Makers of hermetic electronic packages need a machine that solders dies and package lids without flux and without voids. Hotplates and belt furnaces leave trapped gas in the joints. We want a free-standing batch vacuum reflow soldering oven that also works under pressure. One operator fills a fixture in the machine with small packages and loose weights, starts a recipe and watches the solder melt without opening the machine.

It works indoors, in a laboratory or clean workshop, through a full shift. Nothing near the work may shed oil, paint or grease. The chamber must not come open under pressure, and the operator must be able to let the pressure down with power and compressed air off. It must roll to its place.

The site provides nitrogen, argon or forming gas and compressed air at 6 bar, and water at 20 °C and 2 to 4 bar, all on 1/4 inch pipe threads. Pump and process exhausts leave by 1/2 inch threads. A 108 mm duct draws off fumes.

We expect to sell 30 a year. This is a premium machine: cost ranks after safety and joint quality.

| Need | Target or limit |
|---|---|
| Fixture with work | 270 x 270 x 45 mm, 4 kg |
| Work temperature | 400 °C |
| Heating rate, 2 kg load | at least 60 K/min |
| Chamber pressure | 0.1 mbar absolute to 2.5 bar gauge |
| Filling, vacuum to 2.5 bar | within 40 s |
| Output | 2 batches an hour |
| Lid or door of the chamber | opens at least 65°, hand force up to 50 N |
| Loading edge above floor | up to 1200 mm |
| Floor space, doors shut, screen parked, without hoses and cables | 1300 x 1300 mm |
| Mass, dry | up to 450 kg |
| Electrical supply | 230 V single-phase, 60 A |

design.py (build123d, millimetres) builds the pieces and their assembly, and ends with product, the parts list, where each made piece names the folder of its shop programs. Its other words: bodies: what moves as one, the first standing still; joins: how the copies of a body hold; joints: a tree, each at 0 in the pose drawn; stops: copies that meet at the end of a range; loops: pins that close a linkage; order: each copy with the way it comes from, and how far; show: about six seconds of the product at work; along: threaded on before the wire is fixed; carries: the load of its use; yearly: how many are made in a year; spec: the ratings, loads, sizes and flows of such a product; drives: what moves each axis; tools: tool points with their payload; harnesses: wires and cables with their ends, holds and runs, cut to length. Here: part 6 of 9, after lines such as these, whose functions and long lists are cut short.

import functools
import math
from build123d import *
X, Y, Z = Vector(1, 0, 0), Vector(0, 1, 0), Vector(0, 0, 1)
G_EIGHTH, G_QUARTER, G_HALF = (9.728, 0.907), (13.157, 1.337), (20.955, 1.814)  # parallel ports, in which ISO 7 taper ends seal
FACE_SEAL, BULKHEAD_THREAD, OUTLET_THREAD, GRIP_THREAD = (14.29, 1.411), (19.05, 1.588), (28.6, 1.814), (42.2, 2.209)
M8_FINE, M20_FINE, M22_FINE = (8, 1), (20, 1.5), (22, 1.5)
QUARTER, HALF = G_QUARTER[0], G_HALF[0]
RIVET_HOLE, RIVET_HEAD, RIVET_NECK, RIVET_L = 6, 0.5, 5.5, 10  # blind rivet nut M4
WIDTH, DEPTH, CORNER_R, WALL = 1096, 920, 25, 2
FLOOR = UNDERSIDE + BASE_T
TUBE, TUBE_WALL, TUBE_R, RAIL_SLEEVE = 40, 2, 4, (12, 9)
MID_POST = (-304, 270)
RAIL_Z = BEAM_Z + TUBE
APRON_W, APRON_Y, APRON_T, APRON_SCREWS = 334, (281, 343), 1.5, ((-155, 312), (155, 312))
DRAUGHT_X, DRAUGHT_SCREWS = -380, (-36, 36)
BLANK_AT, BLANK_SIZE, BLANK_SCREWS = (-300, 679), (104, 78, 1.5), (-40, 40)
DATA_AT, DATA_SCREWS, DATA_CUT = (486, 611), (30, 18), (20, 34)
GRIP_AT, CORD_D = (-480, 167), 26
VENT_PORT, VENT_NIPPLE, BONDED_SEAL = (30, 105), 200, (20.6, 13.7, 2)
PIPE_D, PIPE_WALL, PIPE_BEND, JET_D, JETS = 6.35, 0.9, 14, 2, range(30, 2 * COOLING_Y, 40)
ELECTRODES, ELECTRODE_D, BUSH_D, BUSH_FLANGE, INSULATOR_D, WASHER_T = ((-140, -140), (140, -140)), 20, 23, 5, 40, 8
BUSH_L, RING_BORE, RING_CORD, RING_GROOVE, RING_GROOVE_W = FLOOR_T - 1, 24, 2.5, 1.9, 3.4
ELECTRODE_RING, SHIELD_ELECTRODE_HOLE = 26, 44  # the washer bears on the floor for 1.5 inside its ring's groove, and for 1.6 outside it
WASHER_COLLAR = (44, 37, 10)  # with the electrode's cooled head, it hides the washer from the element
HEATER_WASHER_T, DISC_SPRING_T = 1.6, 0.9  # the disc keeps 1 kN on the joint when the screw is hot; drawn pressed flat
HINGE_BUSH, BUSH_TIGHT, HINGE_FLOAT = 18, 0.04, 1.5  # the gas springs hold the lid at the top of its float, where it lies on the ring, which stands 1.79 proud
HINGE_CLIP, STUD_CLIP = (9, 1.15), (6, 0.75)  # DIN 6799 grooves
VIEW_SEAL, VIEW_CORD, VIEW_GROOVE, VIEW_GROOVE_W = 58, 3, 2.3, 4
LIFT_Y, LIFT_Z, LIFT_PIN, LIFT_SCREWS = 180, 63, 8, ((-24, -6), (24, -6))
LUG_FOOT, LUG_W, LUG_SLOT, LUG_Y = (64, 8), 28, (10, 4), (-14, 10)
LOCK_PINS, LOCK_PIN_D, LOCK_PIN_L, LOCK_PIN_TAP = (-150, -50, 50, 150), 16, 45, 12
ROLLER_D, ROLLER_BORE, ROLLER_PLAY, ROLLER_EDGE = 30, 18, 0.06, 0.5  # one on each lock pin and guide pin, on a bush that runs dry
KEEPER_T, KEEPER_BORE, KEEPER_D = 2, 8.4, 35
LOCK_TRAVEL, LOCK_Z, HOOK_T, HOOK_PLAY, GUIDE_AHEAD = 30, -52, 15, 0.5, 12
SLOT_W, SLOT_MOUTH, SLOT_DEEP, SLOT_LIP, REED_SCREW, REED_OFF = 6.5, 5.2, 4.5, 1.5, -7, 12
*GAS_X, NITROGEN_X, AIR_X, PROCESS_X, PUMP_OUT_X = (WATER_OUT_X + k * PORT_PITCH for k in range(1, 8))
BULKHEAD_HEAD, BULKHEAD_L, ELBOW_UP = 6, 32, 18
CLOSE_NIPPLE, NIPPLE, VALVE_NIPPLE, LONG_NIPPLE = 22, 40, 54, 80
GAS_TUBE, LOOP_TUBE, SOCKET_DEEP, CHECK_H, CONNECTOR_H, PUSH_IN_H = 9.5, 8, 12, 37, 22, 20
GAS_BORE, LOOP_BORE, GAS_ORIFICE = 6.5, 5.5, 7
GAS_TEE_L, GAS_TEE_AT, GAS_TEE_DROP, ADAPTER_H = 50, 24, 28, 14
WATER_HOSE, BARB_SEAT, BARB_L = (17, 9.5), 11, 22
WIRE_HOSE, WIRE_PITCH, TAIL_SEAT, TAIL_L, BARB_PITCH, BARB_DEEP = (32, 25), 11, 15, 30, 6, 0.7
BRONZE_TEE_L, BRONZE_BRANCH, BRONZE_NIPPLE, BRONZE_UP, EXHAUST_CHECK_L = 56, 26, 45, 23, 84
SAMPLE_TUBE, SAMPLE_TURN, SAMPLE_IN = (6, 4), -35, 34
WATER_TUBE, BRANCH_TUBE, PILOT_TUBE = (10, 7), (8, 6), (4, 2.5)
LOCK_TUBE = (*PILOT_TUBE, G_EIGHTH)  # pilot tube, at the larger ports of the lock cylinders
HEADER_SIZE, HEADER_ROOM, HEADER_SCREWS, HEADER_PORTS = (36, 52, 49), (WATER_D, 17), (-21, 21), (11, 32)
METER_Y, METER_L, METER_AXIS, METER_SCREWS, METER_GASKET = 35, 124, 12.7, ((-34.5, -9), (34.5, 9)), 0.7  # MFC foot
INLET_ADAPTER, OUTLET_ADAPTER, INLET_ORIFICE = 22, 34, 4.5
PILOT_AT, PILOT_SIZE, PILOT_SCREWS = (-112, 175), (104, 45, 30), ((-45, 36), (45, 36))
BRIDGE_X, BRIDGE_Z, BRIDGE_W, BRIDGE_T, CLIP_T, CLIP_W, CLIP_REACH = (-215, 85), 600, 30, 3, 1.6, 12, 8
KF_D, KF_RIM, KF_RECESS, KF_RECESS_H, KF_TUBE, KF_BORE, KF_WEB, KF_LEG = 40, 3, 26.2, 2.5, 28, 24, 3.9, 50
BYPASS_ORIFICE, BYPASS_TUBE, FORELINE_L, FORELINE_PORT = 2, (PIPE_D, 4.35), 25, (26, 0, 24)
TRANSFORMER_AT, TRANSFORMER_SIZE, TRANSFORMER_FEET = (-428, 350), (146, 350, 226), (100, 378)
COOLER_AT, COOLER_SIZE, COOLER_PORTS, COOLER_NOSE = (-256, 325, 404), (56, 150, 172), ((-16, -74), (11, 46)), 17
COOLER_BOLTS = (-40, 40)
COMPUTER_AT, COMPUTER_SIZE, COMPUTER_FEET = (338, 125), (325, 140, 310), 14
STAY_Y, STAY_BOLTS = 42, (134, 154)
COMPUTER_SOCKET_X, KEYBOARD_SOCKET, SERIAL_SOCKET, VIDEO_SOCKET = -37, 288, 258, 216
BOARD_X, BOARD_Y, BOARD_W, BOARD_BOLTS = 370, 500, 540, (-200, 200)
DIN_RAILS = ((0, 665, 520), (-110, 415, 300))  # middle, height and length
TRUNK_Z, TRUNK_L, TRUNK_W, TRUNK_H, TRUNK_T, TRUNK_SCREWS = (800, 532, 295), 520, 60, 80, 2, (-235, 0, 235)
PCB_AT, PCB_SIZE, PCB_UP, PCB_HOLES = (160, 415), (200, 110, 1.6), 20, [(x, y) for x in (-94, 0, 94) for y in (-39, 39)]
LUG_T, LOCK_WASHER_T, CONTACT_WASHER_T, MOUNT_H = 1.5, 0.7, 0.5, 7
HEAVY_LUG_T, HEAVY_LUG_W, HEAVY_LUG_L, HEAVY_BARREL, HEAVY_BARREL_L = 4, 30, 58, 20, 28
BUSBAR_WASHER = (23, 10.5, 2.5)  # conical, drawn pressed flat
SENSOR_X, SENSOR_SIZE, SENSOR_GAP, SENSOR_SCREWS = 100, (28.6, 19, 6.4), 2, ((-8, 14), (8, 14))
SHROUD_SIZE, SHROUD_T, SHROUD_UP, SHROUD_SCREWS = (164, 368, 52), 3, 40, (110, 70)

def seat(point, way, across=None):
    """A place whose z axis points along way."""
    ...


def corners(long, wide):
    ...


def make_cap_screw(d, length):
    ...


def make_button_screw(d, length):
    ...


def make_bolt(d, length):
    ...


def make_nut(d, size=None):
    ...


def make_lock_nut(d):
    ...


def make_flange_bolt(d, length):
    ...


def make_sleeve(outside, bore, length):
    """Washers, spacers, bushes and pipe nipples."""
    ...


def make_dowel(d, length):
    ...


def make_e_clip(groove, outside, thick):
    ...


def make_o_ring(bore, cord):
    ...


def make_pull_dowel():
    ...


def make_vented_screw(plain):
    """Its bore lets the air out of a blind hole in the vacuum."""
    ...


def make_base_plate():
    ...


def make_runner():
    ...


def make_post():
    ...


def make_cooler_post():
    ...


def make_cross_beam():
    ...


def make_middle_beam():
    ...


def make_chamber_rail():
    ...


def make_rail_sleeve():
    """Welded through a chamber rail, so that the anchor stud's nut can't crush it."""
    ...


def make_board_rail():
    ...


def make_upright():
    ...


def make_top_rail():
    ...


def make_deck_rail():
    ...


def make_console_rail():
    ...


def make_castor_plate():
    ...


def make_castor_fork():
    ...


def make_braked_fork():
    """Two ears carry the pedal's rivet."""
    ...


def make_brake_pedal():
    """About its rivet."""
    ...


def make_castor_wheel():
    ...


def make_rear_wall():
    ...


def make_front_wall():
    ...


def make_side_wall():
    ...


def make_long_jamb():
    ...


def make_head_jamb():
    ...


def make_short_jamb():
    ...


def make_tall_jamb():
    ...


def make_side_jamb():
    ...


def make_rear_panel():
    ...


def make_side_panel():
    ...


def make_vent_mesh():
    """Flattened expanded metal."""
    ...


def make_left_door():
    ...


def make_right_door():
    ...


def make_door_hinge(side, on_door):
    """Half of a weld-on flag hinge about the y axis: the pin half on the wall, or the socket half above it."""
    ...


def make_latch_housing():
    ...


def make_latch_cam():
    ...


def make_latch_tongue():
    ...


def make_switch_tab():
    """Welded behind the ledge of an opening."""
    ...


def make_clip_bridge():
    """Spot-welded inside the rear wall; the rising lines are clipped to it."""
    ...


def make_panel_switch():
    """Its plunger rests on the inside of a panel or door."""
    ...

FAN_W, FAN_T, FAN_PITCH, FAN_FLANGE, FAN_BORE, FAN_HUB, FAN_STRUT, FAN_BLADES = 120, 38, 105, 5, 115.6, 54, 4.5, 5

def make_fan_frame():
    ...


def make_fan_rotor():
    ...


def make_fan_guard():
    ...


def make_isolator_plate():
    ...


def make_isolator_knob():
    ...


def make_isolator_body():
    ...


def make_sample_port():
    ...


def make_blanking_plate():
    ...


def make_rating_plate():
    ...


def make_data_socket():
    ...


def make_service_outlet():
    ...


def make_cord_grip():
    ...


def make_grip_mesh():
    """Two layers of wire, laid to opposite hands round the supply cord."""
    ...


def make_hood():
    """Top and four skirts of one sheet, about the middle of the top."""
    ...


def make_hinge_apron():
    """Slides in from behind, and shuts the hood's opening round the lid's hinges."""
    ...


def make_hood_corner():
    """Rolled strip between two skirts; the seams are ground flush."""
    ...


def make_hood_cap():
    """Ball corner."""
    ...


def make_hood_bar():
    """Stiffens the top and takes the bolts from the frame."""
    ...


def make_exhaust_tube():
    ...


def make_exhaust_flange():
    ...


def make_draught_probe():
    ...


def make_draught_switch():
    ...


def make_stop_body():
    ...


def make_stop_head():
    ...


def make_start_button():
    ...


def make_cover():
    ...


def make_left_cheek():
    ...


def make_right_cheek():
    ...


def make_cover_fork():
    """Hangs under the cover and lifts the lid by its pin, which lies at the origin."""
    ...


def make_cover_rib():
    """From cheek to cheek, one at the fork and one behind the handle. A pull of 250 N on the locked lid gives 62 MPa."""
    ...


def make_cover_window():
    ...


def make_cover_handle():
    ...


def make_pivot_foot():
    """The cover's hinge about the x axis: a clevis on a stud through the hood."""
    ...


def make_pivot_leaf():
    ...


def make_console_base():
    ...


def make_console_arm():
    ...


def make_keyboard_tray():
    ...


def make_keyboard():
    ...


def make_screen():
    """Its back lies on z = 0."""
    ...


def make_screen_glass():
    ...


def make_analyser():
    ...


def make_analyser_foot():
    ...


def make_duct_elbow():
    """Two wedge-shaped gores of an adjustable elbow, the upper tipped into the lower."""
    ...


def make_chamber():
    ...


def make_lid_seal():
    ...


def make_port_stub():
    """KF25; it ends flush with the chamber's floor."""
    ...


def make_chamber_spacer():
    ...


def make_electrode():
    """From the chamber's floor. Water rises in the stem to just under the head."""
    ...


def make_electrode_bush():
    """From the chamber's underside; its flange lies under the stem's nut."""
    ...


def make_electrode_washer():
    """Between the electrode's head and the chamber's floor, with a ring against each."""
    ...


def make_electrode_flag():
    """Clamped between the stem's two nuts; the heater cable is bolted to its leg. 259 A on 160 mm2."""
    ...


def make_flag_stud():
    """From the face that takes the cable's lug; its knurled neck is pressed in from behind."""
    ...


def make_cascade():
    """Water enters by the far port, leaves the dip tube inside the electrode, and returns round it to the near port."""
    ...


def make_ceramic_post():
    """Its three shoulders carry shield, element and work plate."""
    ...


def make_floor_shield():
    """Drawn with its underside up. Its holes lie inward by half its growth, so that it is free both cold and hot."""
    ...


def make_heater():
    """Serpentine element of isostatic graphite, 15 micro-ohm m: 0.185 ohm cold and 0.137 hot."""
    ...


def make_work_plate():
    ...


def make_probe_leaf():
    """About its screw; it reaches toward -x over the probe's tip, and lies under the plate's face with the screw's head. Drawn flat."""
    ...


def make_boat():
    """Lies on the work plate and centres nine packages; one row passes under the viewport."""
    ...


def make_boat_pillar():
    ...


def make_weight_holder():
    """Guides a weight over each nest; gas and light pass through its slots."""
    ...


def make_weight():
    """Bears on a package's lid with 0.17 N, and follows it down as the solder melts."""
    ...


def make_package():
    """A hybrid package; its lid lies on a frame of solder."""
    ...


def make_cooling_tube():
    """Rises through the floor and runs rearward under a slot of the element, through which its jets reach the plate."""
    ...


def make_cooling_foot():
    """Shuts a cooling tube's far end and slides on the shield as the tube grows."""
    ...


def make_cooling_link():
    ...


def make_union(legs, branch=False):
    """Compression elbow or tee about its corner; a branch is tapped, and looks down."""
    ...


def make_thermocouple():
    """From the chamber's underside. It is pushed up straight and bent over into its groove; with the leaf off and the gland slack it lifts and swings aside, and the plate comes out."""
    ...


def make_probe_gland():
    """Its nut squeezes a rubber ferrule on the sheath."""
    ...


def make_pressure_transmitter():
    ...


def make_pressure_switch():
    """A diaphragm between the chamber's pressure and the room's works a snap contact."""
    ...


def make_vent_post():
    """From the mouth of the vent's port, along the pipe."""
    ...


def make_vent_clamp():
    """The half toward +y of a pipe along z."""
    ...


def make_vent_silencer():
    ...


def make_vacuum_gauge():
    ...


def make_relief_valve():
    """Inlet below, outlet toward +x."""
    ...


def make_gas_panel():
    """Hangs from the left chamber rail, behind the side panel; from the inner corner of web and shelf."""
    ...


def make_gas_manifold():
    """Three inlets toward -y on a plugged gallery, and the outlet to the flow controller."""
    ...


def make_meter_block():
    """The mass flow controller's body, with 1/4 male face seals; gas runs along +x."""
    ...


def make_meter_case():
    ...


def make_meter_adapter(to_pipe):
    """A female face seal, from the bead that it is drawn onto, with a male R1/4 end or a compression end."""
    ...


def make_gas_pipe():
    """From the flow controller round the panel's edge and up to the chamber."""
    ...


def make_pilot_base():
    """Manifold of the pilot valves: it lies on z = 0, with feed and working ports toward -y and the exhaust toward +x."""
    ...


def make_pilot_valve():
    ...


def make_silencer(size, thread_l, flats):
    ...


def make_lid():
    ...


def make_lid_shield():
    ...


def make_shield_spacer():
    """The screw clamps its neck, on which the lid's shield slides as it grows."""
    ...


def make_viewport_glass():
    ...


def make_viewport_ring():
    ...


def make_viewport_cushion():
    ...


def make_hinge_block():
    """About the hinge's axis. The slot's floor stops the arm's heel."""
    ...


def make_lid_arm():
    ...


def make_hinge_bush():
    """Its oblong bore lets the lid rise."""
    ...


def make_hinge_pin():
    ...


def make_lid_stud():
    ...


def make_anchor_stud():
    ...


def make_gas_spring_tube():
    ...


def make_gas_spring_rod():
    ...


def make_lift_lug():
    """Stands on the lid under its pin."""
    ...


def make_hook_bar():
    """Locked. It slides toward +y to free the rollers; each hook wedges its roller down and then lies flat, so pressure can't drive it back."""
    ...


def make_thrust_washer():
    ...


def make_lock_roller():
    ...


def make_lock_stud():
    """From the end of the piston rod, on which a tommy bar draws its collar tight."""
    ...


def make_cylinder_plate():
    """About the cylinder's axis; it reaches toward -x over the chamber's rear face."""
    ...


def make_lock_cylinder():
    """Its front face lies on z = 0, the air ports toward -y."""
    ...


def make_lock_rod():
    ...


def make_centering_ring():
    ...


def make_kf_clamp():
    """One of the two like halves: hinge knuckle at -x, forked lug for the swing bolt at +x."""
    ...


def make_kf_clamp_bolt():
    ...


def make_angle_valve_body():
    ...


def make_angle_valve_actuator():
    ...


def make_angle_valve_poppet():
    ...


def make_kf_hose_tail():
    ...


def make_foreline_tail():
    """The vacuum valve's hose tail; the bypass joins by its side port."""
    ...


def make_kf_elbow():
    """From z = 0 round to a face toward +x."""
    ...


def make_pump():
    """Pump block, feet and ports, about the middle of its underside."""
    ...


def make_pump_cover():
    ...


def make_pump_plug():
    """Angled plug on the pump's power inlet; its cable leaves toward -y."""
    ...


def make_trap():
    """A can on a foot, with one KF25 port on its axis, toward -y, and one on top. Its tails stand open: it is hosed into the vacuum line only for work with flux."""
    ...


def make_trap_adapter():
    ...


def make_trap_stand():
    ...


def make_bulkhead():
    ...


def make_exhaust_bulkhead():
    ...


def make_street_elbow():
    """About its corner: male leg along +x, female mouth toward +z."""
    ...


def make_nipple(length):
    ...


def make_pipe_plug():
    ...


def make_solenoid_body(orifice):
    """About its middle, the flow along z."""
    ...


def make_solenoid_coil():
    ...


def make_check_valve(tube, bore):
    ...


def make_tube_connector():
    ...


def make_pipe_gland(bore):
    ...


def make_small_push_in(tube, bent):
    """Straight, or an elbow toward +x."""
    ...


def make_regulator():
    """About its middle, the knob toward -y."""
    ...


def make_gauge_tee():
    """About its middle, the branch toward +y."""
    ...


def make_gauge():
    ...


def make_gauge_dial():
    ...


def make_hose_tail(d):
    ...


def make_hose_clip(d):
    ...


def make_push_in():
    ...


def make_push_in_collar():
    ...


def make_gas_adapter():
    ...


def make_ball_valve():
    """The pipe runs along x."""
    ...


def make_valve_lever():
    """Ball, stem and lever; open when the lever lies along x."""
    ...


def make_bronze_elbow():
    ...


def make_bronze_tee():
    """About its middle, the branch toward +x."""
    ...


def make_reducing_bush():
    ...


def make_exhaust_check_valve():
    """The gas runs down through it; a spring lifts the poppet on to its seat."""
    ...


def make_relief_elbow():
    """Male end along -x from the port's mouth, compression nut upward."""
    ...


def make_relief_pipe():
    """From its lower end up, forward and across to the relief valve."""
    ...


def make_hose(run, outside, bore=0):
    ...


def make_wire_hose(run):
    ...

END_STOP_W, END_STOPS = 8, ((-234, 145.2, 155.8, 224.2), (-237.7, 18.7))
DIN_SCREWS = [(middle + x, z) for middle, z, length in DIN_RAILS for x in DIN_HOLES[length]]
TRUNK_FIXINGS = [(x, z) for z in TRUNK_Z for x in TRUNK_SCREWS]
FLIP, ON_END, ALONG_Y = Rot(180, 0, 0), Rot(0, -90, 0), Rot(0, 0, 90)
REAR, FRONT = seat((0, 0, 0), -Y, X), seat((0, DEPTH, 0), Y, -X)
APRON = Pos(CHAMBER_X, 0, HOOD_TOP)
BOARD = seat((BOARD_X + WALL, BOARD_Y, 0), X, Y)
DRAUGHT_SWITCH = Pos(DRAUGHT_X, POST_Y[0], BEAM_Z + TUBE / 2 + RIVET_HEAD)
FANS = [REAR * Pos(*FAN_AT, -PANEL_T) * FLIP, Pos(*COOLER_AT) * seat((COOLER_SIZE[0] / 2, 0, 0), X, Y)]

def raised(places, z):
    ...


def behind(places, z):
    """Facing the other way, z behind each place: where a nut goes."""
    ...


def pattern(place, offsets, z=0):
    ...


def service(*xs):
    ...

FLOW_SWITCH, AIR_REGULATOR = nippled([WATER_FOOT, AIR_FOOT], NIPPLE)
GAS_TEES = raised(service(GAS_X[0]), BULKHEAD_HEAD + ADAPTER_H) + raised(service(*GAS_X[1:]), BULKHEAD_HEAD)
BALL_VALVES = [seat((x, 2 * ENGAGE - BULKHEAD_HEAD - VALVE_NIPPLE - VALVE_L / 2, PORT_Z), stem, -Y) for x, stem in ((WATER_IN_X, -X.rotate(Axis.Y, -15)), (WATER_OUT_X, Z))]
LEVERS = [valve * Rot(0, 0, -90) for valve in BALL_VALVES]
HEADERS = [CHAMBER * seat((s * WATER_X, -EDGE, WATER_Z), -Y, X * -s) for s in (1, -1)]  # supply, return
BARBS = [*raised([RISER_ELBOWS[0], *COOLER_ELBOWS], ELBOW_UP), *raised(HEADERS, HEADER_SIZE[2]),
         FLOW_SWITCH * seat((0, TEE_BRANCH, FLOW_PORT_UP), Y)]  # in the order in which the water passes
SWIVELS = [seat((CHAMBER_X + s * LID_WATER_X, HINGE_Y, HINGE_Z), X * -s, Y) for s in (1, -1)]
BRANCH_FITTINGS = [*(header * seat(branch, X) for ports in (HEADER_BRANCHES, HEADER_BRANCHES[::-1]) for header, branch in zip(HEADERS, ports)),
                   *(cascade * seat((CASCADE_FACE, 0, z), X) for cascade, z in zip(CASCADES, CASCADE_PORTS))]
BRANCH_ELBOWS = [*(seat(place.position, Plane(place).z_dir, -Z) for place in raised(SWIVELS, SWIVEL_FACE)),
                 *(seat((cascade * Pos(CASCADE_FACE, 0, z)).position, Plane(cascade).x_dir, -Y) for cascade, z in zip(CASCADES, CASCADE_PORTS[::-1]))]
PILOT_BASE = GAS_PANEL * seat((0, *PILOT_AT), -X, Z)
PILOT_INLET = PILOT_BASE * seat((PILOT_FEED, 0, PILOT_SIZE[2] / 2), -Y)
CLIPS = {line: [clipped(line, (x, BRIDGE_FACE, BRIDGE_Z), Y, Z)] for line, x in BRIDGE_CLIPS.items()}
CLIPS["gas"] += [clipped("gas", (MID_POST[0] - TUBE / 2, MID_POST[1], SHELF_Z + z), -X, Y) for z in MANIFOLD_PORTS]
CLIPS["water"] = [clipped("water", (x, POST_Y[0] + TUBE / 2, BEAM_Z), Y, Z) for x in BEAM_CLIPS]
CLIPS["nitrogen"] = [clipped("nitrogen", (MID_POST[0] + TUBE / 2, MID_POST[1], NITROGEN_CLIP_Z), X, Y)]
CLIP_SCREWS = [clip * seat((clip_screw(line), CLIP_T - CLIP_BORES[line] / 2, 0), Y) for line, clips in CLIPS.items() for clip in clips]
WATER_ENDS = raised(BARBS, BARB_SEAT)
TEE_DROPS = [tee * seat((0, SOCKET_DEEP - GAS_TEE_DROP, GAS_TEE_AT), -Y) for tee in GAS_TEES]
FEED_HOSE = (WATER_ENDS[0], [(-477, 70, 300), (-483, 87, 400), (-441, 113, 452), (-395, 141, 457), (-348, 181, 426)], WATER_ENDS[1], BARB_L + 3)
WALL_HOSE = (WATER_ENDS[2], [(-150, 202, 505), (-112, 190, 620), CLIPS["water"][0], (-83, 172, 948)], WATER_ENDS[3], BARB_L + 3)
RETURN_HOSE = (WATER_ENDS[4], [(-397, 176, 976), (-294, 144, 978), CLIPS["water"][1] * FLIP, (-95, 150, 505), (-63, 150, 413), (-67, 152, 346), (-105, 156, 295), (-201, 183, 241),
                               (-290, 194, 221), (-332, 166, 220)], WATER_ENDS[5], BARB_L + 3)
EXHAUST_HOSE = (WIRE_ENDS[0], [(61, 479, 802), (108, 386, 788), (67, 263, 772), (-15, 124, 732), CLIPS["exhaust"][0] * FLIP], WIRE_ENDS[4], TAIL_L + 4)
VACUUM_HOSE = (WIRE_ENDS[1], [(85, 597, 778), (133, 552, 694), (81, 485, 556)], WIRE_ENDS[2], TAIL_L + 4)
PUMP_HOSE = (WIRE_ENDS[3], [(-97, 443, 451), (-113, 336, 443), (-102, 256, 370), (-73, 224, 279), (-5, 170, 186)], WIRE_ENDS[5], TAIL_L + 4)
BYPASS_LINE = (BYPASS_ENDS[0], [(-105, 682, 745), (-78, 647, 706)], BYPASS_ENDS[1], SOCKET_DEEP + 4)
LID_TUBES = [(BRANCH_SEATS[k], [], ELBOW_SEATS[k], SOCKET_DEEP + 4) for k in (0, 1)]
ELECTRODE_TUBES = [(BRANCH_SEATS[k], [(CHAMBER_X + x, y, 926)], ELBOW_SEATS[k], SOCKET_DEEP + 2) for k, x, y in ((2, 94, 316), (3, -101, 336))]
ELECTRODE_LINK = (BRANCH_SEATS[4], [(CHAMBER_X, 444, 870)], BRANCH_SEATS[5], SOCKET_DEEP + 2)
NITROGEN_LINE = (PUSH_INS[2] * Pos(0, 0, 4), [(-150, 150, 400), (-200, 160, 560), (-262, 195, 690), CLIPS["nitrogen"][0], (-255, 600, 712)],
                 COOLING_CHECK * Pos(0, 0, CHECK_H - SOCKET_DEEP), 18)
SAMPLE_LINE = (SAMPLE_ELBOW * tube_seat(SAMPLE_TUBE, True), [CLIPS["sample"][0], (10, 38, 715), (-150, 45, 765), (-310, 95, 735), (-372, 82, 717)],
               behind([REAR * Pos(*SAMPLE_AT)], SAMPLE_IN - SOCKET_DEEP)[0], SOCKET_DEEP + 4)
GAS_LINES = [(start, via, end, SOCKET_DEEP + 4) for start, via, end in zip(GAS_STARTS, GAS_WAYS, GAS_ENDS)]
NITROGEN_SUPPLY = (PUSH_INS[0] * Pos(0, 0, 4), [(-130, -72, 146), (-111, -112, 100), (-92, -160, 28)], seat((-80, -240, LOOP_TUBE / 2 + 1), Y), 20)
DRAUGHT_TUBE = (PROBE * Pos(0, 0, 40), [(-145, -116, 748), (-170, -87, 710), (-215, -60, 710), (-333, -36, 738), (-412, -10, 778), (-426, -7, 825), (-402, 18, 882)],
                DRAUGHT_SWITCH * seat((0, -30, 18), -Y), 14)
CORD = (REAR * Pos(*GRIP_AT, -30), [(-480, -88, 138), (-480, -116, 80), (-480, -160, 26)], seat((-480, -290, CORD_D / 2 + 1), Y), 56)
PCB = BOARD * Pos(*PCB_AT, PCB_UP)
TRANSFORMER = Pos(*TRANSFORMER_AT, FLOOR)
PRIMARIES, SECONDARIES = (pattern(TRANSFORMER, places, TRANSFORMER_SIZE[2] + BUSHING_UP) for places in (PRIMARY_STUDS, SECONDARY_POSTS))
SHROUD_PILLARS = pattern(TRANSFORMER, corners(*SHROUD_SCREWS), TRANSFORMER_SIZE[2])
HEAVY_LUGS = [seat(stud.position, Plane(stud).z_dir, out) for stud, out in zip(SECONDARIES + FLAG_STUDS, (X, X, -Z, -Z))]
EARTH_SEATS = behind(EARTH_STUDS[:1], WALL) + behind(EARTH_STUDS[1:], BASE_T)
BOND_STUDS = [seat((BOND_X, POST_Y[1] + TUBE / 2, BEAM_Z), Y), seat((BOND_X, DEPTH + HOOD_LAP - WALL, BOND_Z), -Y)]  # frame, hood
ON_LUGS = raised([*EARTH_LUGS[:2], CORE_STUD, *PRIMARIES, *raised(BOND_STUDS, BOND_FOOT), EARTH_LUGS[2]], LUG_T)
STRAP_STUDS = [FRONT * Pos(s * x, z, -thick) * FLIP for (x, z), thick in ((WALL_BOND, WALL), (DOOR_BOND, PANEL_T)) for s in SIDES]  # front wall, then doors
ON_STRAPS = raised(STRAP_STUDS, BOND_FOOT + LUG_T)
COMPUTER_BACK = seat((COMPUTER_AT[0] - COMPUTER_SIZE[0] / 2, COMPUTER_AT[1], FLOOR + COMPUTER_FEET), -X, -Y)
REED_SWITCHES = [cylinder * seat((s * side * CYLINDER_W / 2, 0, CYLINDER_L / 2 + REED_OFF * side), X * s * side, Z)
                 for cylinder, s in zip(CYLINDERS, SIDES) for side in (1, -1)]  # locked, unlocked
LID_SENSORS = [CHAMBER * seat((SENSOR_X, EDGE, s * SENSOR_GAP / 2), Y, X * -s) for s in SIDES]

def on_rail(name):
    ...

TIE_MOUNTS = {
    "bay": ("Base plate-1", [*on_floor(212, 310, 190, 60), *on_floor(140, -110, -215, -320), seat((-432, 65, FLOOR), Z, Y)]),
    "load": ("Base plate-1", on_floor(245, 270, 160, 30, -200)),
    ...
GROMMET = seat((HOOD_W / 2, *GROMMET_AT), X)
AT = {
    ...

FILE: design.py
    "Nitrogen line": [Pos(NITROGEN_LINE[0].position)],
    "Gas adapter": raised(service(GAS_X[0]), BULKHEAD_HEAD),
    "Gas tee": GAS_TEES,
    "Gas plug": raised(GAS_TEES[:1], GAS_TEE_L),
    "Gas loop one": [Pos(TEE_DROPS[0].position)],
    "Gas loop two": [Pos(TEE_DROPS[1].position)],
    "Gas supply tube": [Pos(TEE_DROPS[2].position)],
    "Ball valve": BALL_VALVES,
    "Valve lever": LEVERS,
    "Lever sleeve": LEVERS,
    "Flow switch": [FLOW_SWITCH],
    "Water barb": BARBS,
    "Barb collar": raised(BARBS, BARB_SEAT - 4),
    "Feed hose": [Pos(FEED_HOSE[0].position)],
    "Wall hose": [Pos(WALL_HOSE[0].position)],
    "Return hose": [Pos(RETURN_HOSE[0].position)],
    "Water clip": [end * Rot(0, 0, 180) for end in WATER_ENDS],
    "Water header": HEADERS,
    "Header seal": raised(HEADERS, RING_GROOVE - RING_CORD / 2),
    "Header screw": [header * Pos(0, y, HEADER_SIZE[2]) for header in HEADERS for y in HEADER_SCREWS],
    "Swivel housing": SWIVELS,
    "Swivel spindle": SWIVELS,
    "Branch fitting": BRANCH_FITTINGS,
    "Branch elbow": BRANCH_ELBOWS,
    "Pilot feed fitting": [PILOT_INLET],
    "Lid supply tube": [Pos(LID_TUBES[0][0].position)],
    "Lid return tube": [Pos(LID_TUBES[1][0].position)],
    "Electrode supply tube": [Pos(ELECTRODE_TUBES[0][0].position)],
    "Electrode return tube": [Pos(ELECTRODE_TUBES[1][0].position)],
    "Electrode link tube": [Pos(ELECTRODE_LINK[0].position)],
    "Gas line clip": CLIPS["gas"],
    "Exhaust line clip": CLIPS["exhaust"],
    "Relief line clip": CLIPS["relief"],
    "Sample line clip": CLIPS["sample"],
    "Water line clip": CLIPS["water"],
    "Nitrogen line clip": CLIPS["nitrogen"],
    "Clip screw": CLIP_SCREWS,
    "Rivet nut": raised(CLIP_SCREWS, -2 * CLIP_T - RIVET_HEAD) + pattern(DRAUGHT_SWITCH, [(x, 0) for x in DRAUGHT_SCREWS], -RIVET_HEAD),
    "Cooler": [Pos(*COOLER_AT)],
    "Cooler tubes": [Pos(*COOLER_AT)],
    "Cooler bolt": [seat((MID_POST[0] + TUBE / 2 - TUBE_WALL, MID_POST[1], COOLER_AT[2] + z), -X) for z in COOLER_BOLTS],
    "Cooler fan screw": pattern(FANS[1], corners(FAN_PITCH, FAN_PITCH), FAN_FLANGE),
    # Power and control
    "Transformer": [TRANSFORMER],
    "Terminal shroud": raised([TRANSFORMER], TRANSFORMER_SIZE[2] + SHROUD_UP + SHROUD_T),
    "Shroud pillar": SHROUD_PILLARS,
    "Shroud screw": raised(SHROUD_PILLARS, SHROUD_UP + SHROUD_T),
    "Computer": [Pos(*COMPUTER_AT, FLOOR + COMPUTER_FEET)],
    "Computer back": [COMPUTER_BACK],
    "Keyboard plug": [COMPUTER_BACK * Pos(COMPUTER_SOCKET_X, KEYBOARD_SOCKET, 3)],
    "Serial plug": [COMPUTER_BACK * Pos(COMPUTER_SOCKET_X, SERIAL_SOCKET, 3)],
    "Video plug": [COMPUTER_BACK * Pos(COMPUTER_SOCKET_X, VIDEO_SOCKET, 3)],
    "Computer stay": [Pos(BOARD_X - WALL, STAY_Y, FLOOR + COMPUTER_FEET + COMPUTER_SIZE[2])],
    "Mounting plate": [Pos(BOARD_X, BOARD_Y, FLOOR)],
    "Mounting bolt": [Pos(BOARD_X + TUBE / 2, BOARD_Y + y, RAIL_Z - TUBE / 2 + TUBE_WALL) for y in BOARD_BOLTS] + [seat((BOARD_X + TUBE_WALL, y, RAIL_Z), X) for y in STAY_BOLTS],
    "Mounting nut": [Pos(BOARD_X + TUBE / 2, BOARD_Y + y, RAIL_Z - TUBE / 2 - WALL) * FLIP for y in BOARD_BOLTS] + [seat((BOARD_X - WALL, y, RAIL_Z), -X) for y in STAY_BOLTS],
    "DIN rail": [BOARD * Pos(*DIN_RAILS[0][:2])],
    "Short DIN rail": [BOARD * Pos(*DIN_RAILS[1][:2])],
    "Rail screw": pattern(BOARD, DIN_SCREWS, 1),
    "Clinch nut": behind(pattern(REAR * Pos(*BLANK_AT), [(x, 0) for x in BLANK_SCREWS]) + pattern(PILOT_BASE, PILOT_SCREWS) + pattern(BOARD, DIN_SCREWS + TRUNK_FIXINGS)
                         + pattern(APRON, APRON_SCREWS), WALL),
    "Small clinch nut": behind(pattern(REAR * Pos(*DATA_AT), corners(*DATA_SCREWS)) + pattern(PCB, PCB_HOLES, -PCB_UP), WALL),
    "End stop": [BOARD * Pos(x, z) for (_, z, _), xs in zip(DIN_RAILS, END_STOPS) for x in xs],
    "Upper trunking": [BOARD * Pos(0, TRUNK_Z[0])],
    "Middle trunking": [BOARD * Pos(0, TRUNK_Z[1])],
    "Lower trunking": [BOARD * Pos(0, TRUNK_Z[2])],
    "Trunking lid": [BOARD * Pos(0, z, TRUNK_H) for z in TRUNK_Z],
    "Trunking screw": pattern(BOARD, TRUNK_FIXINGS, TRUNK_T),
    "Interlock board": [PCB],
    "Standoff": pattern(PCB, PCB_HOLES, -PCB_UP),
    "Board screw": pattern(PCB, PCB_HOLES, PCB_SIZE[2]),
    "Tie mount": [place for _, places in TIE_MOUNTS.values() for place in places],
    "Grommet": [GROMMET],
    "Reed switch": REED_SWITCHES,
    "Reed screw": [switch * Pos(REED_SCREW, 0, 4 - SLOT_DEEP) for switch in REED_SWITCHES],
    "Lid sensor": LID_SENSORS[:1],
    "Lid magnet": LID_SENSORS[1:],
    "Sensor screw": [place for sensor in LID_SENSORS for place in pattern(sensor, SENSOR_SCREWS, SENSOR_SIZE[2] / 2)],
    "Bond stud": BOND_STUDS + STRAP_STUDS,
    "Lock washer": [*ON_LUGS, *EARTH_SEATS, *ON_STRAPS],
    "Lug nut": raised(ON_LUGS[:-1] + ON_STRAPS, LOCK_WASHER_T),
    "Heavy lug": HEAVY_LUGS,
    "Heavy lug washer": raised(SECONDARIES, HEAVY_LUG_T),
    "Heavy lug bolt": raised(SECONDARIES, HEAVY_LUG_T + BUSBAR_WASHER[2]),
    "Lug screw": raised(ON_LUGS[-1:], LOCK_WASHER_T),
    "Heater breaker": on_rail("Heater breaker"),
    "Branch breaker": on_rail("Branch breaker"),
    "Outlet breaker": on_rail("Outlet breaker"),
    "Heater contactor": on_rail("Heater contactor"),
    "Pump contactor": on_rail("Pump contactor"),
    "Thyristor unit": on_rail("Thyristor unit"),
    "Power supply": on_rail("Power supply"),
    "Safety relay": on_rail("Safety relay"),
    "Temperature limiter": on_rail("Temperature limiter"),
    "Controller": on_rail("Controller"),
    "Analogue module": on_rail("Analogue module"),
    "Earth block": on_rail("Earth block"),
}


def copies(piece, places):
    return [place * piece for place in places]


if __name__ == "__main__":
    assembly = Compound(children=[
        *copies(make_base_plate(), AT["Base plate"]),  # Base plate
        *copies(make_runner(), AT["Runner"]),  # Runner
        *copies(make_post(), AT["Post"]),  # Post
        *copies(make_cooler_post(), AT["Cooler post"]),  # Cooler post
        *copies(make_cross_beam(), AT["Cross beam"]),  # Cross beam
        *copies(make_middle_beam(), AT["Middle beam"]),  # Middle beam
        *copies(make_chamber_rail(), AT["Chamber rail"]),  # Chamber rail
        *copies(make_rail_sleeve(), AT["Rail sleeve"]),  # Rail sleeve
        *copies(make_board_rail(), AT["Board rail"]),  # Board rail
        *copies(make_upright(), AT["Upright"]),  # Upright
        *copies(make_top_rail(), AT["Top rail"]),  # Top rail
        *copies(make_deck_rail(), AT["Deck rail"]),  # Deck rail
        *copies(make_console_rail(), AT["Console rail"]),  # Console rail
        *copies(make_castor_plate(), AT["Castor plate"]),  # Castor plate
        *copies(make_castor_fork(), AT["Castor fork"]),  # Castor fork
        *copies(make_castor_wheel(), AT["Castor wheel"]),  # Castor wheel
        *copies(make_castor_plate(), AT["Braked castor plate"]),  # Braked castor plate
        *copies(make_braked_fork(), AT["Braked castor fork"]),  # Braked castor fork
        *copies(make_castor_wheel(), AT["Braked castor wheel"]),  # Braked castor wheel
        *copies(make_brake_pedal(), AT["Brake pedal"]),  # Brake pedal
        *copies(make_bolt(8, 20), AT["Castor bolt"]),  # Castor bolt
        *copies(make_lock_nut(8), AT["Castor nut"]),  # Castor nut
        *copies(make_rear_wall(), AT["Rear wall"]),  # Rear wall
        *copies(make_front_wall(), AT["Front wall"]),  # Front wall
        *copies(make_side_wall(), AT["Side wall"]),  # Side wall
        *copies(make_head_jamb(), AT["Head jamb"]),  # Head jamb
        *copies(make_long_jamb(), AT["Long jamb"]),  # Long jamb
        *copies(make_short_jamb(), AT["Short jamb"]),  # Short jamb
        *copies(make_tall_jamb(), AT["Tall jamb"]),  # Tall jamb
        *copies(make_side_jamb(), AT["Side jamb"]),  # Side jamb
        *copies(make_switch_tab(), AT["Switch tab"]),  # Switch tab
        *copies(make_clip_bridge(), AT["Clip bridge"]),  # Clip bridge
        *copies(make_panel_switch(), AT["Panel switch"]),  # Panel switch
        *copies(make_button_screw(3, 8), AT["Panel switch screw"]),  # Panel switch screw
        *copies(make_rear_panel(), AT["Rear panel"]),  # Rear panel
        *copies(make_vent_mesh(), AT["Vent mesh"]),  # Vent mesh
        *copies(make_button_screw(4, 8), AT["Rear panel screw"]),  # Rear panel screw
        *copies(make_fan_frame(), AT["Fan frame"]),  # Fan frame
        *copies(make_fan_rotor(), AT["Fan rotor"]),  # Fan rotor
        *copies(make_fan_guard(), AT["Fan guard"]),  # Fan guard
        *copies(make_button_screw(4, 16), AT["Fan screw"]),  # Fan screw
        *copies(make_lock_nut(4), AT["Fan nut"]),  # Fan nut
        *copies(make_side_panel(), AT["Side panel"]),  # Side panel
        *copies(make_button_screw(4, 8), AT["Side panel screw"]),  # Side panel screw
        *copies(make_sleeve(8, 4.3, CONTACT_WASHER_T), AT["Contact washer"]),  # Contact washer
        *copies(make_left_door(), AT["Left door"]),  # Left door
        *copies(make_right_door(), AT["Right door"]),  # Right door
        *copies(make_door_hinge(-1, on_door=False), AT["Left hinge pin"]),  # Left hinge pin
        *copies(make_door_hinge(-1, on_door=True), AT["Left hinge socket"]),  # Left hinge socket
        *copies(make_door_hinge(1, on_door=False), AT["Right hinge pin"]),  # Right hinge pin
        *copies(make_door_hinge(1, on_door=True), AT["Right hinge socket"]),  # Right hinge socket
        *copies(make_latch_housing(), AT["Latch housing"]),  # Latch housing
        *copies(make_latch_cam(), AT["Latch cam"]),  # Latch cam
        *copies(make_latch_tongue(), AT["Latch tongue"]),  # Latch tongue
        *copies(make_flange_bolt(5, 10), AT["Tongue screw"]),  # Tongue screw
        *copies(make_nut(M22_FINE[0], (27, 5)), AT["Latch nut"]),  # Latch nut
        *copies(make_isolator_plate(), AT["Isolator plate"]),  # Isolator plate
        *copies(make_isolator_knob(), AT["Isolator knob"]),  # Isolator knob
        *copies(make_isolator_body(), AT["Isolator body"]),  # Isolator body
        *copies(make_button_screw(4, 20), AT["Isolator screw"]),  # Isolator screw
        *copies(make_sample_port(), AT["Sample port"]),  # Sample port
        *copies(make_blanking_plate(), AT["Blanking plate"]),  # Blanking plate
        *copies(make_button_screw(4, 8), AT["Blanking screw"]),  # Blanking screw
        *copies(make_rating_plate(), AT["Rating plate"]),  # Rating plate
        *copies(make_data_socket(), AT["Data socket"]),  # Data socket
        *copies(make_button_screw(3, 8), AT["Data socket screw"]),  # Data socket screw
        *copies(make_service_outlet(), AT["Service outlet"]),  # Service outlet
        *copies(make_button_screw(3, 8), AT["Outlet screw"]),  # Outlet screw
        *copies(make_button_screw(6, 20), AT["Earth stud"]),  # Earth stud
        *copies(make_nut(6), AT["Earth nut"]),  # Earth nut
        *copies(make_cord_grip(), AT["Cord grip"]),  # Cord grip
        *copies(make_grip_mesh(), AT["Grip mesh"]),  # Grip mesh
        *copies(make_nut(GRIP_THREAD[0], (50, 6)), AT["Grip nut"]),  # Grip nut
        *copies(make_hose(CORD, CORD_D), AT["Supply cord"]),  # Supply cord
        *copies(make_hood(), AT["Hood"]),  # Hood
        *copies(make_hood_corner(), AT["Hood corner"]),  # Hood corner
        *copies(make_hood_cap(), AT["Hood cap"]),  # Hood cap
        *copies(make_hood_bar(), AT["Hood bar"]),  # Hood bar
        *copies(make_cap_screw(6, 10), AT["Hood bolt"]),  # Hood bolt
        *copies(make_hinge_apron(), AT["Hinge apron"]),  # Hinge apron
        *copies(make_button_screw(4, 8), AT["Apron screw"]),  # Apron screw
        *copies(make_exhaust_tube(), AT["Exhaust tube"]),  # Exhaust tube
        *copies(make_exhaust_flange(), AT["Exhaust flange"]),  # Exhaust flange
        *copies(make_button_screw(6, 10), AT["Exhaust screw"]),  # Exhaust screw
        *copies(make_draught_probe(), AT["Draught probe"]),  # Draught probe
        *copies(make_nut(8, (13, 4)), AT["Probe nut"]),  # Probe nut
        *copies(make_hose(DRAUGHT_TUBE, *SAMPLE_TUBE), AT["Draught tube"]),  # Draught tube
        *copies(make_draught_switch(), AT["Draught switch"]),  # Draught switch
        *copies(make_button_screw(4, 16), AT["Draught switch screw"]),  # Draught switch screw
        *copies(make_stop_body(), AT["Stop button body"]),  # Stop button body
        *copies(make_stop_head(), AT["Stop button head"]),  # Stop button head
        *copies(make_start_button(), AT["Start button"]),  # Start button
        *copies(make_nut(M22_FINE[0], (27, 5)), AT["Button nut"]),  # Button nut
        *copies(make_cover(), AT["Cover"]),  # Cover
        *copies(make_left_cheek(), AT["Left cheek"]),  # Left cheek
        *copies(make_right_cheek(), AT["Right cheek"]),  # Right cheek
        *copies(make_cover_fork(), AT["Cover fork"]),  # Cover fork
        *copies(make_cover_rib(), AT["Cover rib"]),  # Cover rib
        *copies(make_cover_window(), AT["Cover window"]),  # Cover window
        *copies(make_cover_handle(), AT["Cover handle"]),  # Cover handle
        *copies(make_button_screw(6, 20), AT["Handle screw"]),  # Handle screw
        *copies(make_pivot_foot(), AT["Pivot foot"]),  # Pivot foot
        *copies(make_pivot_leaf(), AT["Pivot leaf"]),  # Pivot leaf
        *copies(make_lock_nut(6), AT["Pivot nut"]),  # Pivot nut
        *copies(make_button_screw(4, 6), AT["Pivot screw"]),  # Pivot screw
        *copies(make_console_base(), AT["Console base"]),  # Console base
        *copies(make_console_arm(), AT["Console arm"]),  # Console arm
        *copies(make_keyboard_tray(), AT["Keyboard tray"]),  # Keyboard tray
        *copies(make_cap_screw(8, 16), AT["Console bolt"]),  # Console bolt
        *copies(make_screen(), AT["Screen"]),  # Screen

        *copies(make_screen_glass(), AT["Screen glass"]),  # Screen glass
        *copies(make_button_screw(4, 10), AT["Screen screw"]),  # Screen screw
        *copies(make_keyboard(), AT["Keyboard"]),  # Keyboard
        *copies(make_analyser(), AT["Analyser"]),  # Analyser
        *copies(make_analyser_foot(), AT["Analyser foot"]),  # Analyser foot
        *copies(make_duct_elbow(), AT["Duct elbow"]),  # Duct elbow
        *copies(make_chamber(), AT["Chamber"]),  # Chamber
        *copies(make_chamber_spacer(), AT["Chamber spacer"]),  # Chamber spacer
        *copies(make_cap_screw(10, 30), AT["Chamber bolt"]),  # Chamber bolt
        *copies(make_lid_seal(), AT["Lid seal"]),  # Lid seal
        *copies(make_port_stub(), AT["Port stub"]),  # Port stub
        *copies(make_pipe_plug(), AT["Pipe plug"]),  # Pipe plug
        *copies(make_electrode(), AT["Electrode"]),  # Electrode
        *copies(make_electrode_bush(), AT["Electrode bush"]),  # Electrode bush
        *copies(make_electrode_washer(), AT["Electrode washer"]),  # Electrode washer
        *copies(make_nut(ELECTRODE_D), AT["Electrode nut"]),  # Electrode nut
        *copies(make_electrode_flag(), AT["Electrode flag"]),  # Electrode flag
        *copies(make_flag_stud(), AT["Flag stud"]),  # Flag stud
        *copies(make_sleeve(*BUSBAR_WASHER), AT["Flag washer"]),  # Flag washer
        *copies(make_nut(10), AT["Flag nut"]),  # Flag nut
        *copies(make_cascade(), AT["Cascade"]),  # Cascade
        *copies(make_o_ring(ELECTRODE_RING, RING_CORD), AT["Electrode seal"]),  # Electrode seal
        *copies(make_o_ring(ELECTRODE_RING, RING_CORD), AT["Washer seal"]),  # Washer seal
        *copies(make_sleeve(*WASHER_COLLAR), AT["Washer collar"]),  # Washer collar
        *copies(make_ceramic_post(), AT["Ceramic post"]),  # Ceramic post
        *copies(make_floor_shield(), AT["Floor shield"]),  # Floor shield
        *copies(make_cooling_tube(), AT["Cooling tube"]),  # Cooling tube
        *copies(make_cooling_foot(), AT["Cooling foot"]),  # Cooling foot
        *copies(make_pipe_gland(PIPE_D), AT["Cooling gland"]),  # Cooling gland
        *copies(make_union((X, Z)), AT["Cooling elbow"]),  # Cooling elbow
        *copies(make_cooling_link(), AT["Cooling link"]),  # Cooling link
        *copies(make_union((X, -X), branch=True), AT["Cooling tee"]),  # Cooling tee
        *copies(make_check_valve(*BRANCH_TUBE), AT["Cooling check valve"]),  # Cooling check valve
        *copies(make_heater(), AT["Heater"]),  # Heater
        *copies(make_sleeve(16, 8.4, HEATER_WASHER_T), AT["Heater washer"]),  # Heater washer
        *copies(make_sleeve(16, 8.2, DISC_SPRING_T), AT["Heater disc"]),  # Heater disc
        *copies(make_vented_screw(make_bolt(8, 16)), AT["Heater screw"]),  # Heater screw
        *copies(make_work_plate(), AT["Work plate"]),  # Work plate
        *copies(make_boat(), AT["Boat"]),  # Boat
        *copies(make_package(), AT["Package"]),  # Package
        *copies(make_boat_pillar(), AT["Boat pillar"]),  # Boat pillar
        *copies(make_weight_holder(), AT["Weight holder"]),  # Weight holder
        *copies(make_weight(), AT["Weight"]),  # Weight
        *copies(make_thermocouple(), AT["Thermocouple"]),  # Thermocouple
        *copies(make_probe_leaf(), AT["Probe leaf"]),  # Probe leaf
        *copies(make_button_screw(3, 4), AT["Leaf screw"]),  # Leaf screw
        *copies(make_probe_gland(), AT["Probe gland"]),  # Probe gland
        *copies(make_sleeve(*BONDED_SEAL), AT["Bonded seal"]),  # Bonded seal
        *copies(make_pressure_transmitter(), AT["Pressure transmitter"]),  # Pressure transmitter
        *copies(make_pressure_switch(), AT["Pressure switch"]),  # Pressure switch
        *copies(make_vacuum_gauge(), AT["Vacuum gauge"]),  # Vacuum gauge
        *copies(make_lid(), AT["Lid"]),  # Lid
        *copies(make_lid_shield(), AT["Lid shield"]),  # Lid shield
        *copies(make_shield_spacer(), AT["Shield spacer"]),  # Shield spacer
        *copies(make_sleeve(12, 4.3, 1), AT["Shield washer"]),  # Shield washer
        *copies(make_vented_screw(make_button_screw(4, 16)), AT["Shield screw"]),  # Shield screw
        *copies(make_o_ring(VIEW_SEAL, VIEW_CORD), AT["Viewport seal"]),  # Viewport seal
        *copies(make_viewport_glass(), AT["Viewport glass"]),  # Viewport glass
        *copies(make_viewport_cushion(), AT["Viewport cushion"]),  # Viewport cushion
        *copies(make_viewport_ring(), AT["Viewport ring"]),  # Viewport ring
        *copies(make_cap_screw(5, 30), AT["Viewport screw"]),  # Viewport screw
        *copies(make_hinge_block(), AT["Hinge block"]),  # Hinge block
        *copies(make_cap_screw(8, 60), AT["Hinge block screw"]),  # Hinge block screw
        *copies(make_lid_arm(), AT["Lid arm"]),  # Lid arm
        *copies(make_cap_screw(8, 35), AT["Lid arm screw"]),  # Lid arm screw
        *copies(make_hinge_bush(), AT["Hinge bush"]),  # Hinge bush
        *copies(make_hinge_pin(), AT["Hinge pin"]),  # Hinge pin
        *copies(make_e_clip(HINGE_CLIP[0], 18.5, 1.1), AT["Hinge clip"]),  # Hinge clip
        *copies(make_lid_stud(), AT["Lid stud"]),  # Lid stud
        *copies(make_anchor_stud(), AT["Anchor stud"]),  # Anchor stud
        *copies(make_lock_nut(8), AT["Anchor nut"]),  # Anchor nut
        *copies(make_e_clip(STUD_CLIP[0], 12, 0.7), AT["Stud clip"]),  # Stud clip
        *copies(make_gas_spring_tube(), AT["Gas spring tube"]),  # Gas spring tube
        *copies(make_gas_spring_rod(), AT["Gas spring rod"]),  # Gas spring rod
        *copies(make_lift_lug(), AT["Lift lug"]),  # Lift lug
        *copies(make_dowel(LIFT_PIN, LUG_W), AT["Lift pin"]),  # Lift pin
        *copies(make_cap_screw(6, 20), AT["Lift lug screw"]),  # Lift lug screw
        *copies(make_pull_dowel(), AT["Lock pin"]),  # Lock pin
        *copies(make_lock_roller(), AT["Lock roller"]),  # Lock roller
        *copies(make_sleeve(ROLLER_BORE + BUSH_TIGHT, LOCK_PIN_D + ROLLER_PLAY, HOOK_T), AT["Roller bush"]),  # Roller bush
        *copies(make_hook_bar(), AT["Hook bar"]),  # Hook bar
        *copies(make_pull_dowel(), AT["Guide pin"]),  # Guide pin
        *copies(make_thrust_washer(), AT["Thrust washer"]),  # Thrust washer
        *copies(make_sleeve(KEEPER_D, KEEPER_BORE, KEEPER_T), AT["Keeper washer"]),  # Keeper washer
        *copies(make_button_screw(8, 12), AT["Keeper bolt"]),  # Keeper bolt
        *copies(make_cylinder_plate(), AT["Cylinder plate"]),  # Cylinder plate
        *copies(make_cap_screw(8, 30), AT["Cylinder plate screw"]),  # Cylinder plate screw
        *copies(make_lock_cylinder(), AT["Lock cylinder"]),  # Lock cylinder
        *copies(make_lock_rod(), AT["Lock rod"]),  # Lock rod
        *copies(make_lock_stud(), AT["Lock stud"]),  # Lock stud
        *copies(make_cap_screw(6, 90), AT["Cylinder screw"]),  # Cylinder screw
        *copies(make_angle_valve_body(), AT["Angle valve body"]),  # Angle valve body
        *copies(make_angle_valve_actuator(), AT["Angle valve actuator"]),  # Angle valve actuator
        *copies(make_angle_valve_poppet(), AT["Angle valve poppet"]),  # Angle valve poppet
        *copies(make_button_screw(3, 8), AT["Bonnet screw"]),  # Bonnet screw
        *copies(make_centering_ring(), AT["Centering ring"]),  # Centering ring
        *copies(make_o_ring(KF_TUBE, 5), AT["Centering seal"]),  # Centering seal
        *copies(make_sleeve(KF_D + 1.6, KF_D - 1, KF_WEB), AT["Overpressure ring"]),  # Overpressure ring
        *copies(make_kf_clamp(), AT["KF clamp"]),  # KF clamp
        *copies(make_kf_clamp_bolt(), AT["KF clamp bolt"]),  # KF clamp bolt
        *copies(make_kf_clamp(), AT["Trap clamp"]),  # Trap clamp
        *copies(make_kf_clamp_bolt(), AT["Trap clamp bolt"]),  # Trap clamp bolt
        *copies(make_kf_hose_tail(), AT["KF hose tail"]),  # KF hose tail
        *copies(make_foreline_tail(), AT["Foreline tail"]),  # Foreline tail
        *copies(make_nipple(NIPPLE), AT["Bypass nipple"]),  # Bypass nipple
        *copies(make_solenoid_body(BYPASS_ORIFICE), AT["Bypass valve"]),  # Bypass valve
        *copies(make_solenoid_coil(), AT["Bypass coil"]),  # Bypass coil
        *copies(make_pipe_gland(4.8), AT["Bypass gland"]),  # Bypass gland
        *copies(make_hose(BYPASS_LINE, *BYPASS_TUBE), AT["Bypass tube"]),  # Bypass tube
        *copies(make_kf_elbow(), AT["KF elbow"]),  # KF elbow
        *copies(make_pump(), AT["Pump"]),  # Pump
        *copies(make_pump_cover(), AT["Pump cover"]),  # Pump cover
        *copies(make_pump_plug(), AT["Pump plug"]),  # Pump plug
        *copies(make_flange_bolt(6, 10), AT["Unit bolt"]),  # Unit bolt
        *copies(make_trap(), AT["Trap"]),  # Trap
        *copies(make_trap_adapter(), AT["Trap adapter"]),  # Trap adapter
        *copies(make_hose_tail(20), AT["Trap tail"]),  # Trap tail
        *copies(make_trap_stand(), AT["Trap stand"]),  # Trap stand
        *copies(make_cap_screw(6, 12), AT["Trap bolt"]),  # Trap bolt
        *copies(make_nut(6), AT["Trap nut"]),  # Trap nut
        *copies(make_cap_screw(6, 8), AT["Floor screw"]),  # Floor screw
        *copies(make_wire_hose(EXHAUST_HOSE), AT["Exhaust hose"]),  # Exhaust hose
        *copies(make_wire_hose(VACUUM_HOSE), AT["Vacuum hose"]),  # Vacuum hose
        *copies(make_wire_hose(PUMP_HOSE), AT["Pump hose"]),  # Pump hose
        *copies(make_hose_clip(WIRE_HOSE[0]), AT["Hose clip"]),  # Hose clip
        *copies(make_exhaust_bulkhead(), AT["Exhaust bulkhead"]),  # Exhaust bulkhead
        *copies(make_nut(OUTLET_THREAD[0], (36, 7)), AT["Exhaust bulkhead nut"]),  # Exhaust bulkhead nut
        *copies(make_hose_tail(WIRE_HOSE[1]), AT["Hose tail"]),  # Hose tail
        *copies(make_bronze_elbow(), AT["Bronze elbow"]),  # Bronze elbow
        *copies(make_sleeve(HALF, 15, BRONZE_NIPPLE), AT["Bronze nipple"]),  # Bronze nipple
        *copies(make_bronze_tee(), AT["Bronze tee"]),  # Bronze tee
        *copies(make_reducing_bush(), AT["Reducing bush"]),  # Reducing bush
        *copies(make_small_push_in(SAMPLE_TUBE, bent=True), AT["Sample elbow"]),  # Sample elbow
        *copies(make_hose(SAMPLE_LINE, *SAMPLE_TUBE), AT["Sample tube"]),  # Sample tube
        *copies(make_exhaust_check_valve(), AT["Exhaust check valve"]),  # Exhaust check valve
        *copies(make_relief_valve(), AT["Relief valve"]),  # Relief valve
        *copies(make_relief_elbow(), AT["Relief elbow"]),  # Relief elbow
        *copies(make_relief_pipe(), AT["Relief pipe"]),  # Relief pipe
        *copies(make_nipple(VENT_NIPPLE), AT["Vent pipe"]),  # Vent pipe
        *copies(make_gauge_tee(), AT["Vent tee"]),  # Vent tee
        *copies(make_gauge(), AT["Chamber gauge"]),  # Chamber gauge
        *copies(make_gauge_dial(), AT["Chamber dial"]),  # Chamber dial
        *copies(make_nipple(VALVE_NIPPLE), AT["Vent nipple"]),  # Vent nipple
        *copies(make_ball_valve(), AT["Vent valve"]),  # Vent valve
        *copies(make_valve_lever(), AT["Vent lever"]),  # Vent lever
        *copies(make_vent_silencer(), AT["Vent silencer"]),  # Vent silencer
        *copies(make_vent_post(), AT["Vent post"]),  # Vent post
        *copies(make_vent_clamp(), AT["Vent clamp"]),  # Vent clamp
        *copies(make_cap_screw(6, 40), AT["Vent clamp screw"]),  # Vent clamp screw
        *copies(make_bulkhead(), AT["Bulkhead"]),  # Bulkhead
        *copies(make_nut(BULKHEAD_THREAD[0], (25, 6)), AT["Bulkhead nut"]),  # Bulkhead nut
        *copies(make_street_elbow(), AT["Street elbow"]),  # Street elbow
        *copies(make_nipple(NIPPLE), AT["Nipple"]),  # Nipple
        *copies(make_nipple(CLOSE_NIPPLE), AT["Close nipple"]),  # Close nipple
        *copies(make_nipple(LONG_NIPPLE), AT["Long nipple"]),  # Long nipple
        *copies(make_nipple(VALVE_NIPPLE), AT["Valve nipple"]),  # Valve nipple
        *copies(make_nipple(LONG_NIPPLE), AT["Relief nipple"]),  # Relief nipple
        *copies(make_solenoid_body(GAS_ORIFICE), AT["Solenoid valve"]),  # Solenoid valve
        *copies(make_solenoid_coil(), AT["Solenoid coil"]),  # Solenoid coil
        *copies(make_check_valve(GAS_TUBE, GAS_BORE), AT["Check valve"]),  # Check valve
        *copies(make_hose(GAS_LINES[0], GAS_TUBE, GAS_BORE), AT["Gas tube one"]),  # Gas tube one
        *copies(make_hose(GAS_LINES[1], GAS_TUBE, GAS_BORE), AT["Gas tube two"]),  # Gas tube two
        *copies(make_hose(GAS_LINES[2], GAS_TUBE, GAS_BORE), AT["Gas tube three"]),  # Gas tube three
        *copies(make_gas_manifold(), AT["Gas manifold"]),  # Gas manifold
        *copies(make_tube_connector(), AT["Tube connector"]),  # Tube connector
        *copies(make_gas_panel(), AT["Gas panel"]),  # Gas panel
        *copies(make_cap_screw(6, 12), AT["Gas panel bolt"]),  # Gas panel bolt
        *copies(make_nut(6), AT["Gas panel nut"]),  # Gas panel nut
        *copies(make_cap_screw(5, 12), AT["Manifold screw"]),  # Manifold screw
        *copies(make_sleeve(10, 5.3, 1), AT["Manifold washer"]),  # Manifold washer
        *copies(make_meter_block(), AT["Flow controller block"]),  # Flow controller block
        *copies(make_meter_case(), AT["Flow controller case"]),  # Flow controller case
        *copies(make_button_screw(4, 8), AT["Flow controller screw"]),  # Flow controller screw
        *copies(make_sleeve(11.9, 5.6, METER_GASKET), AT["Face seal gasket"]),  # Face seal gasket
        *copies(make_meter_adapter(to_pipe=False), AT["Inlet adapter"]),  # Inlet adapter
        *copies(make_meter_adapter(to_pipe=True), AT["Outlet adapter"]),  # Outlet adapter
        *copies(make_gas_pipe(), AT["Gas pipe"]),  # Gas pipe
        *copies(make_pipe_gland(4.8), AT["Gas gland"]),  # Gas gland
        *copies(make_nipple(NIPPLE), AT["Inlet nipple"]),  # Inlet nipple
        *copies(make_solenoid_body(INLET_ORIFICE), AT["Inlet valve"]),  # Inlet valve
        *copies(make_solenoid_coil(), AT["Inlet coil"]),  # Inlet coil
        *copies(make_pilot_base(), AT["Pilot base"]),  # Pilot base
        *copies(make_pilot_valve(), AT["Pilot valve"]),  # Pilot valve
        *copies(make_cap_screw(4, 35), AT["Pilot screw"]),  # Pilot screw
        *copies(make_silencer(G_EIGHTH, 6, 13), AT["Silencer"]),  # Silencer
        *copies(make_small_push_in(PILOT_TUBE, bent=False), AT["Pilot fitting"]),  # Pilot fitting
        *copies(make_small_push_in(PILOT_TUBE, bent=True), AT["Pilot elbow"]),  # Pilot elbow
        *copies(make_small_push_in(LOCK_TUBE, bent=True), AT["Lock elbow"]),  # Lock elbow
        *copies(make_regulator(), AT["Regulator"]),  # Regulator
        *copies(make_gauge_tee(), AT["Gauge tee"]),  # Gauge tee
        *copies(make_gauge(), AT["Gauge"]),  # Gauge
        *copies(make_gauge_dial(), AT["Gauge dial"]),  # Gauge dial
        *copies(make_push_in(), AT["Push in fitting"]),  # Push in fitting
        *copies(make_push_in_collar(), AT["Push in collar"]),  # Push in collar
        *copies(make_hose(NITROGEN_SUPPLY, *BRANCH_TUBE), AT["Nitrogen tube"]),  # Nitrogen tube
        *copies(make_hose(NITROGEN_LINE, *BRANCH_TUBE), AT["Nitrogen line"]),  # Nitrogen line
        *copies(make_gas_adapter(), AT["Gas adapter"]),  # Gas adapter
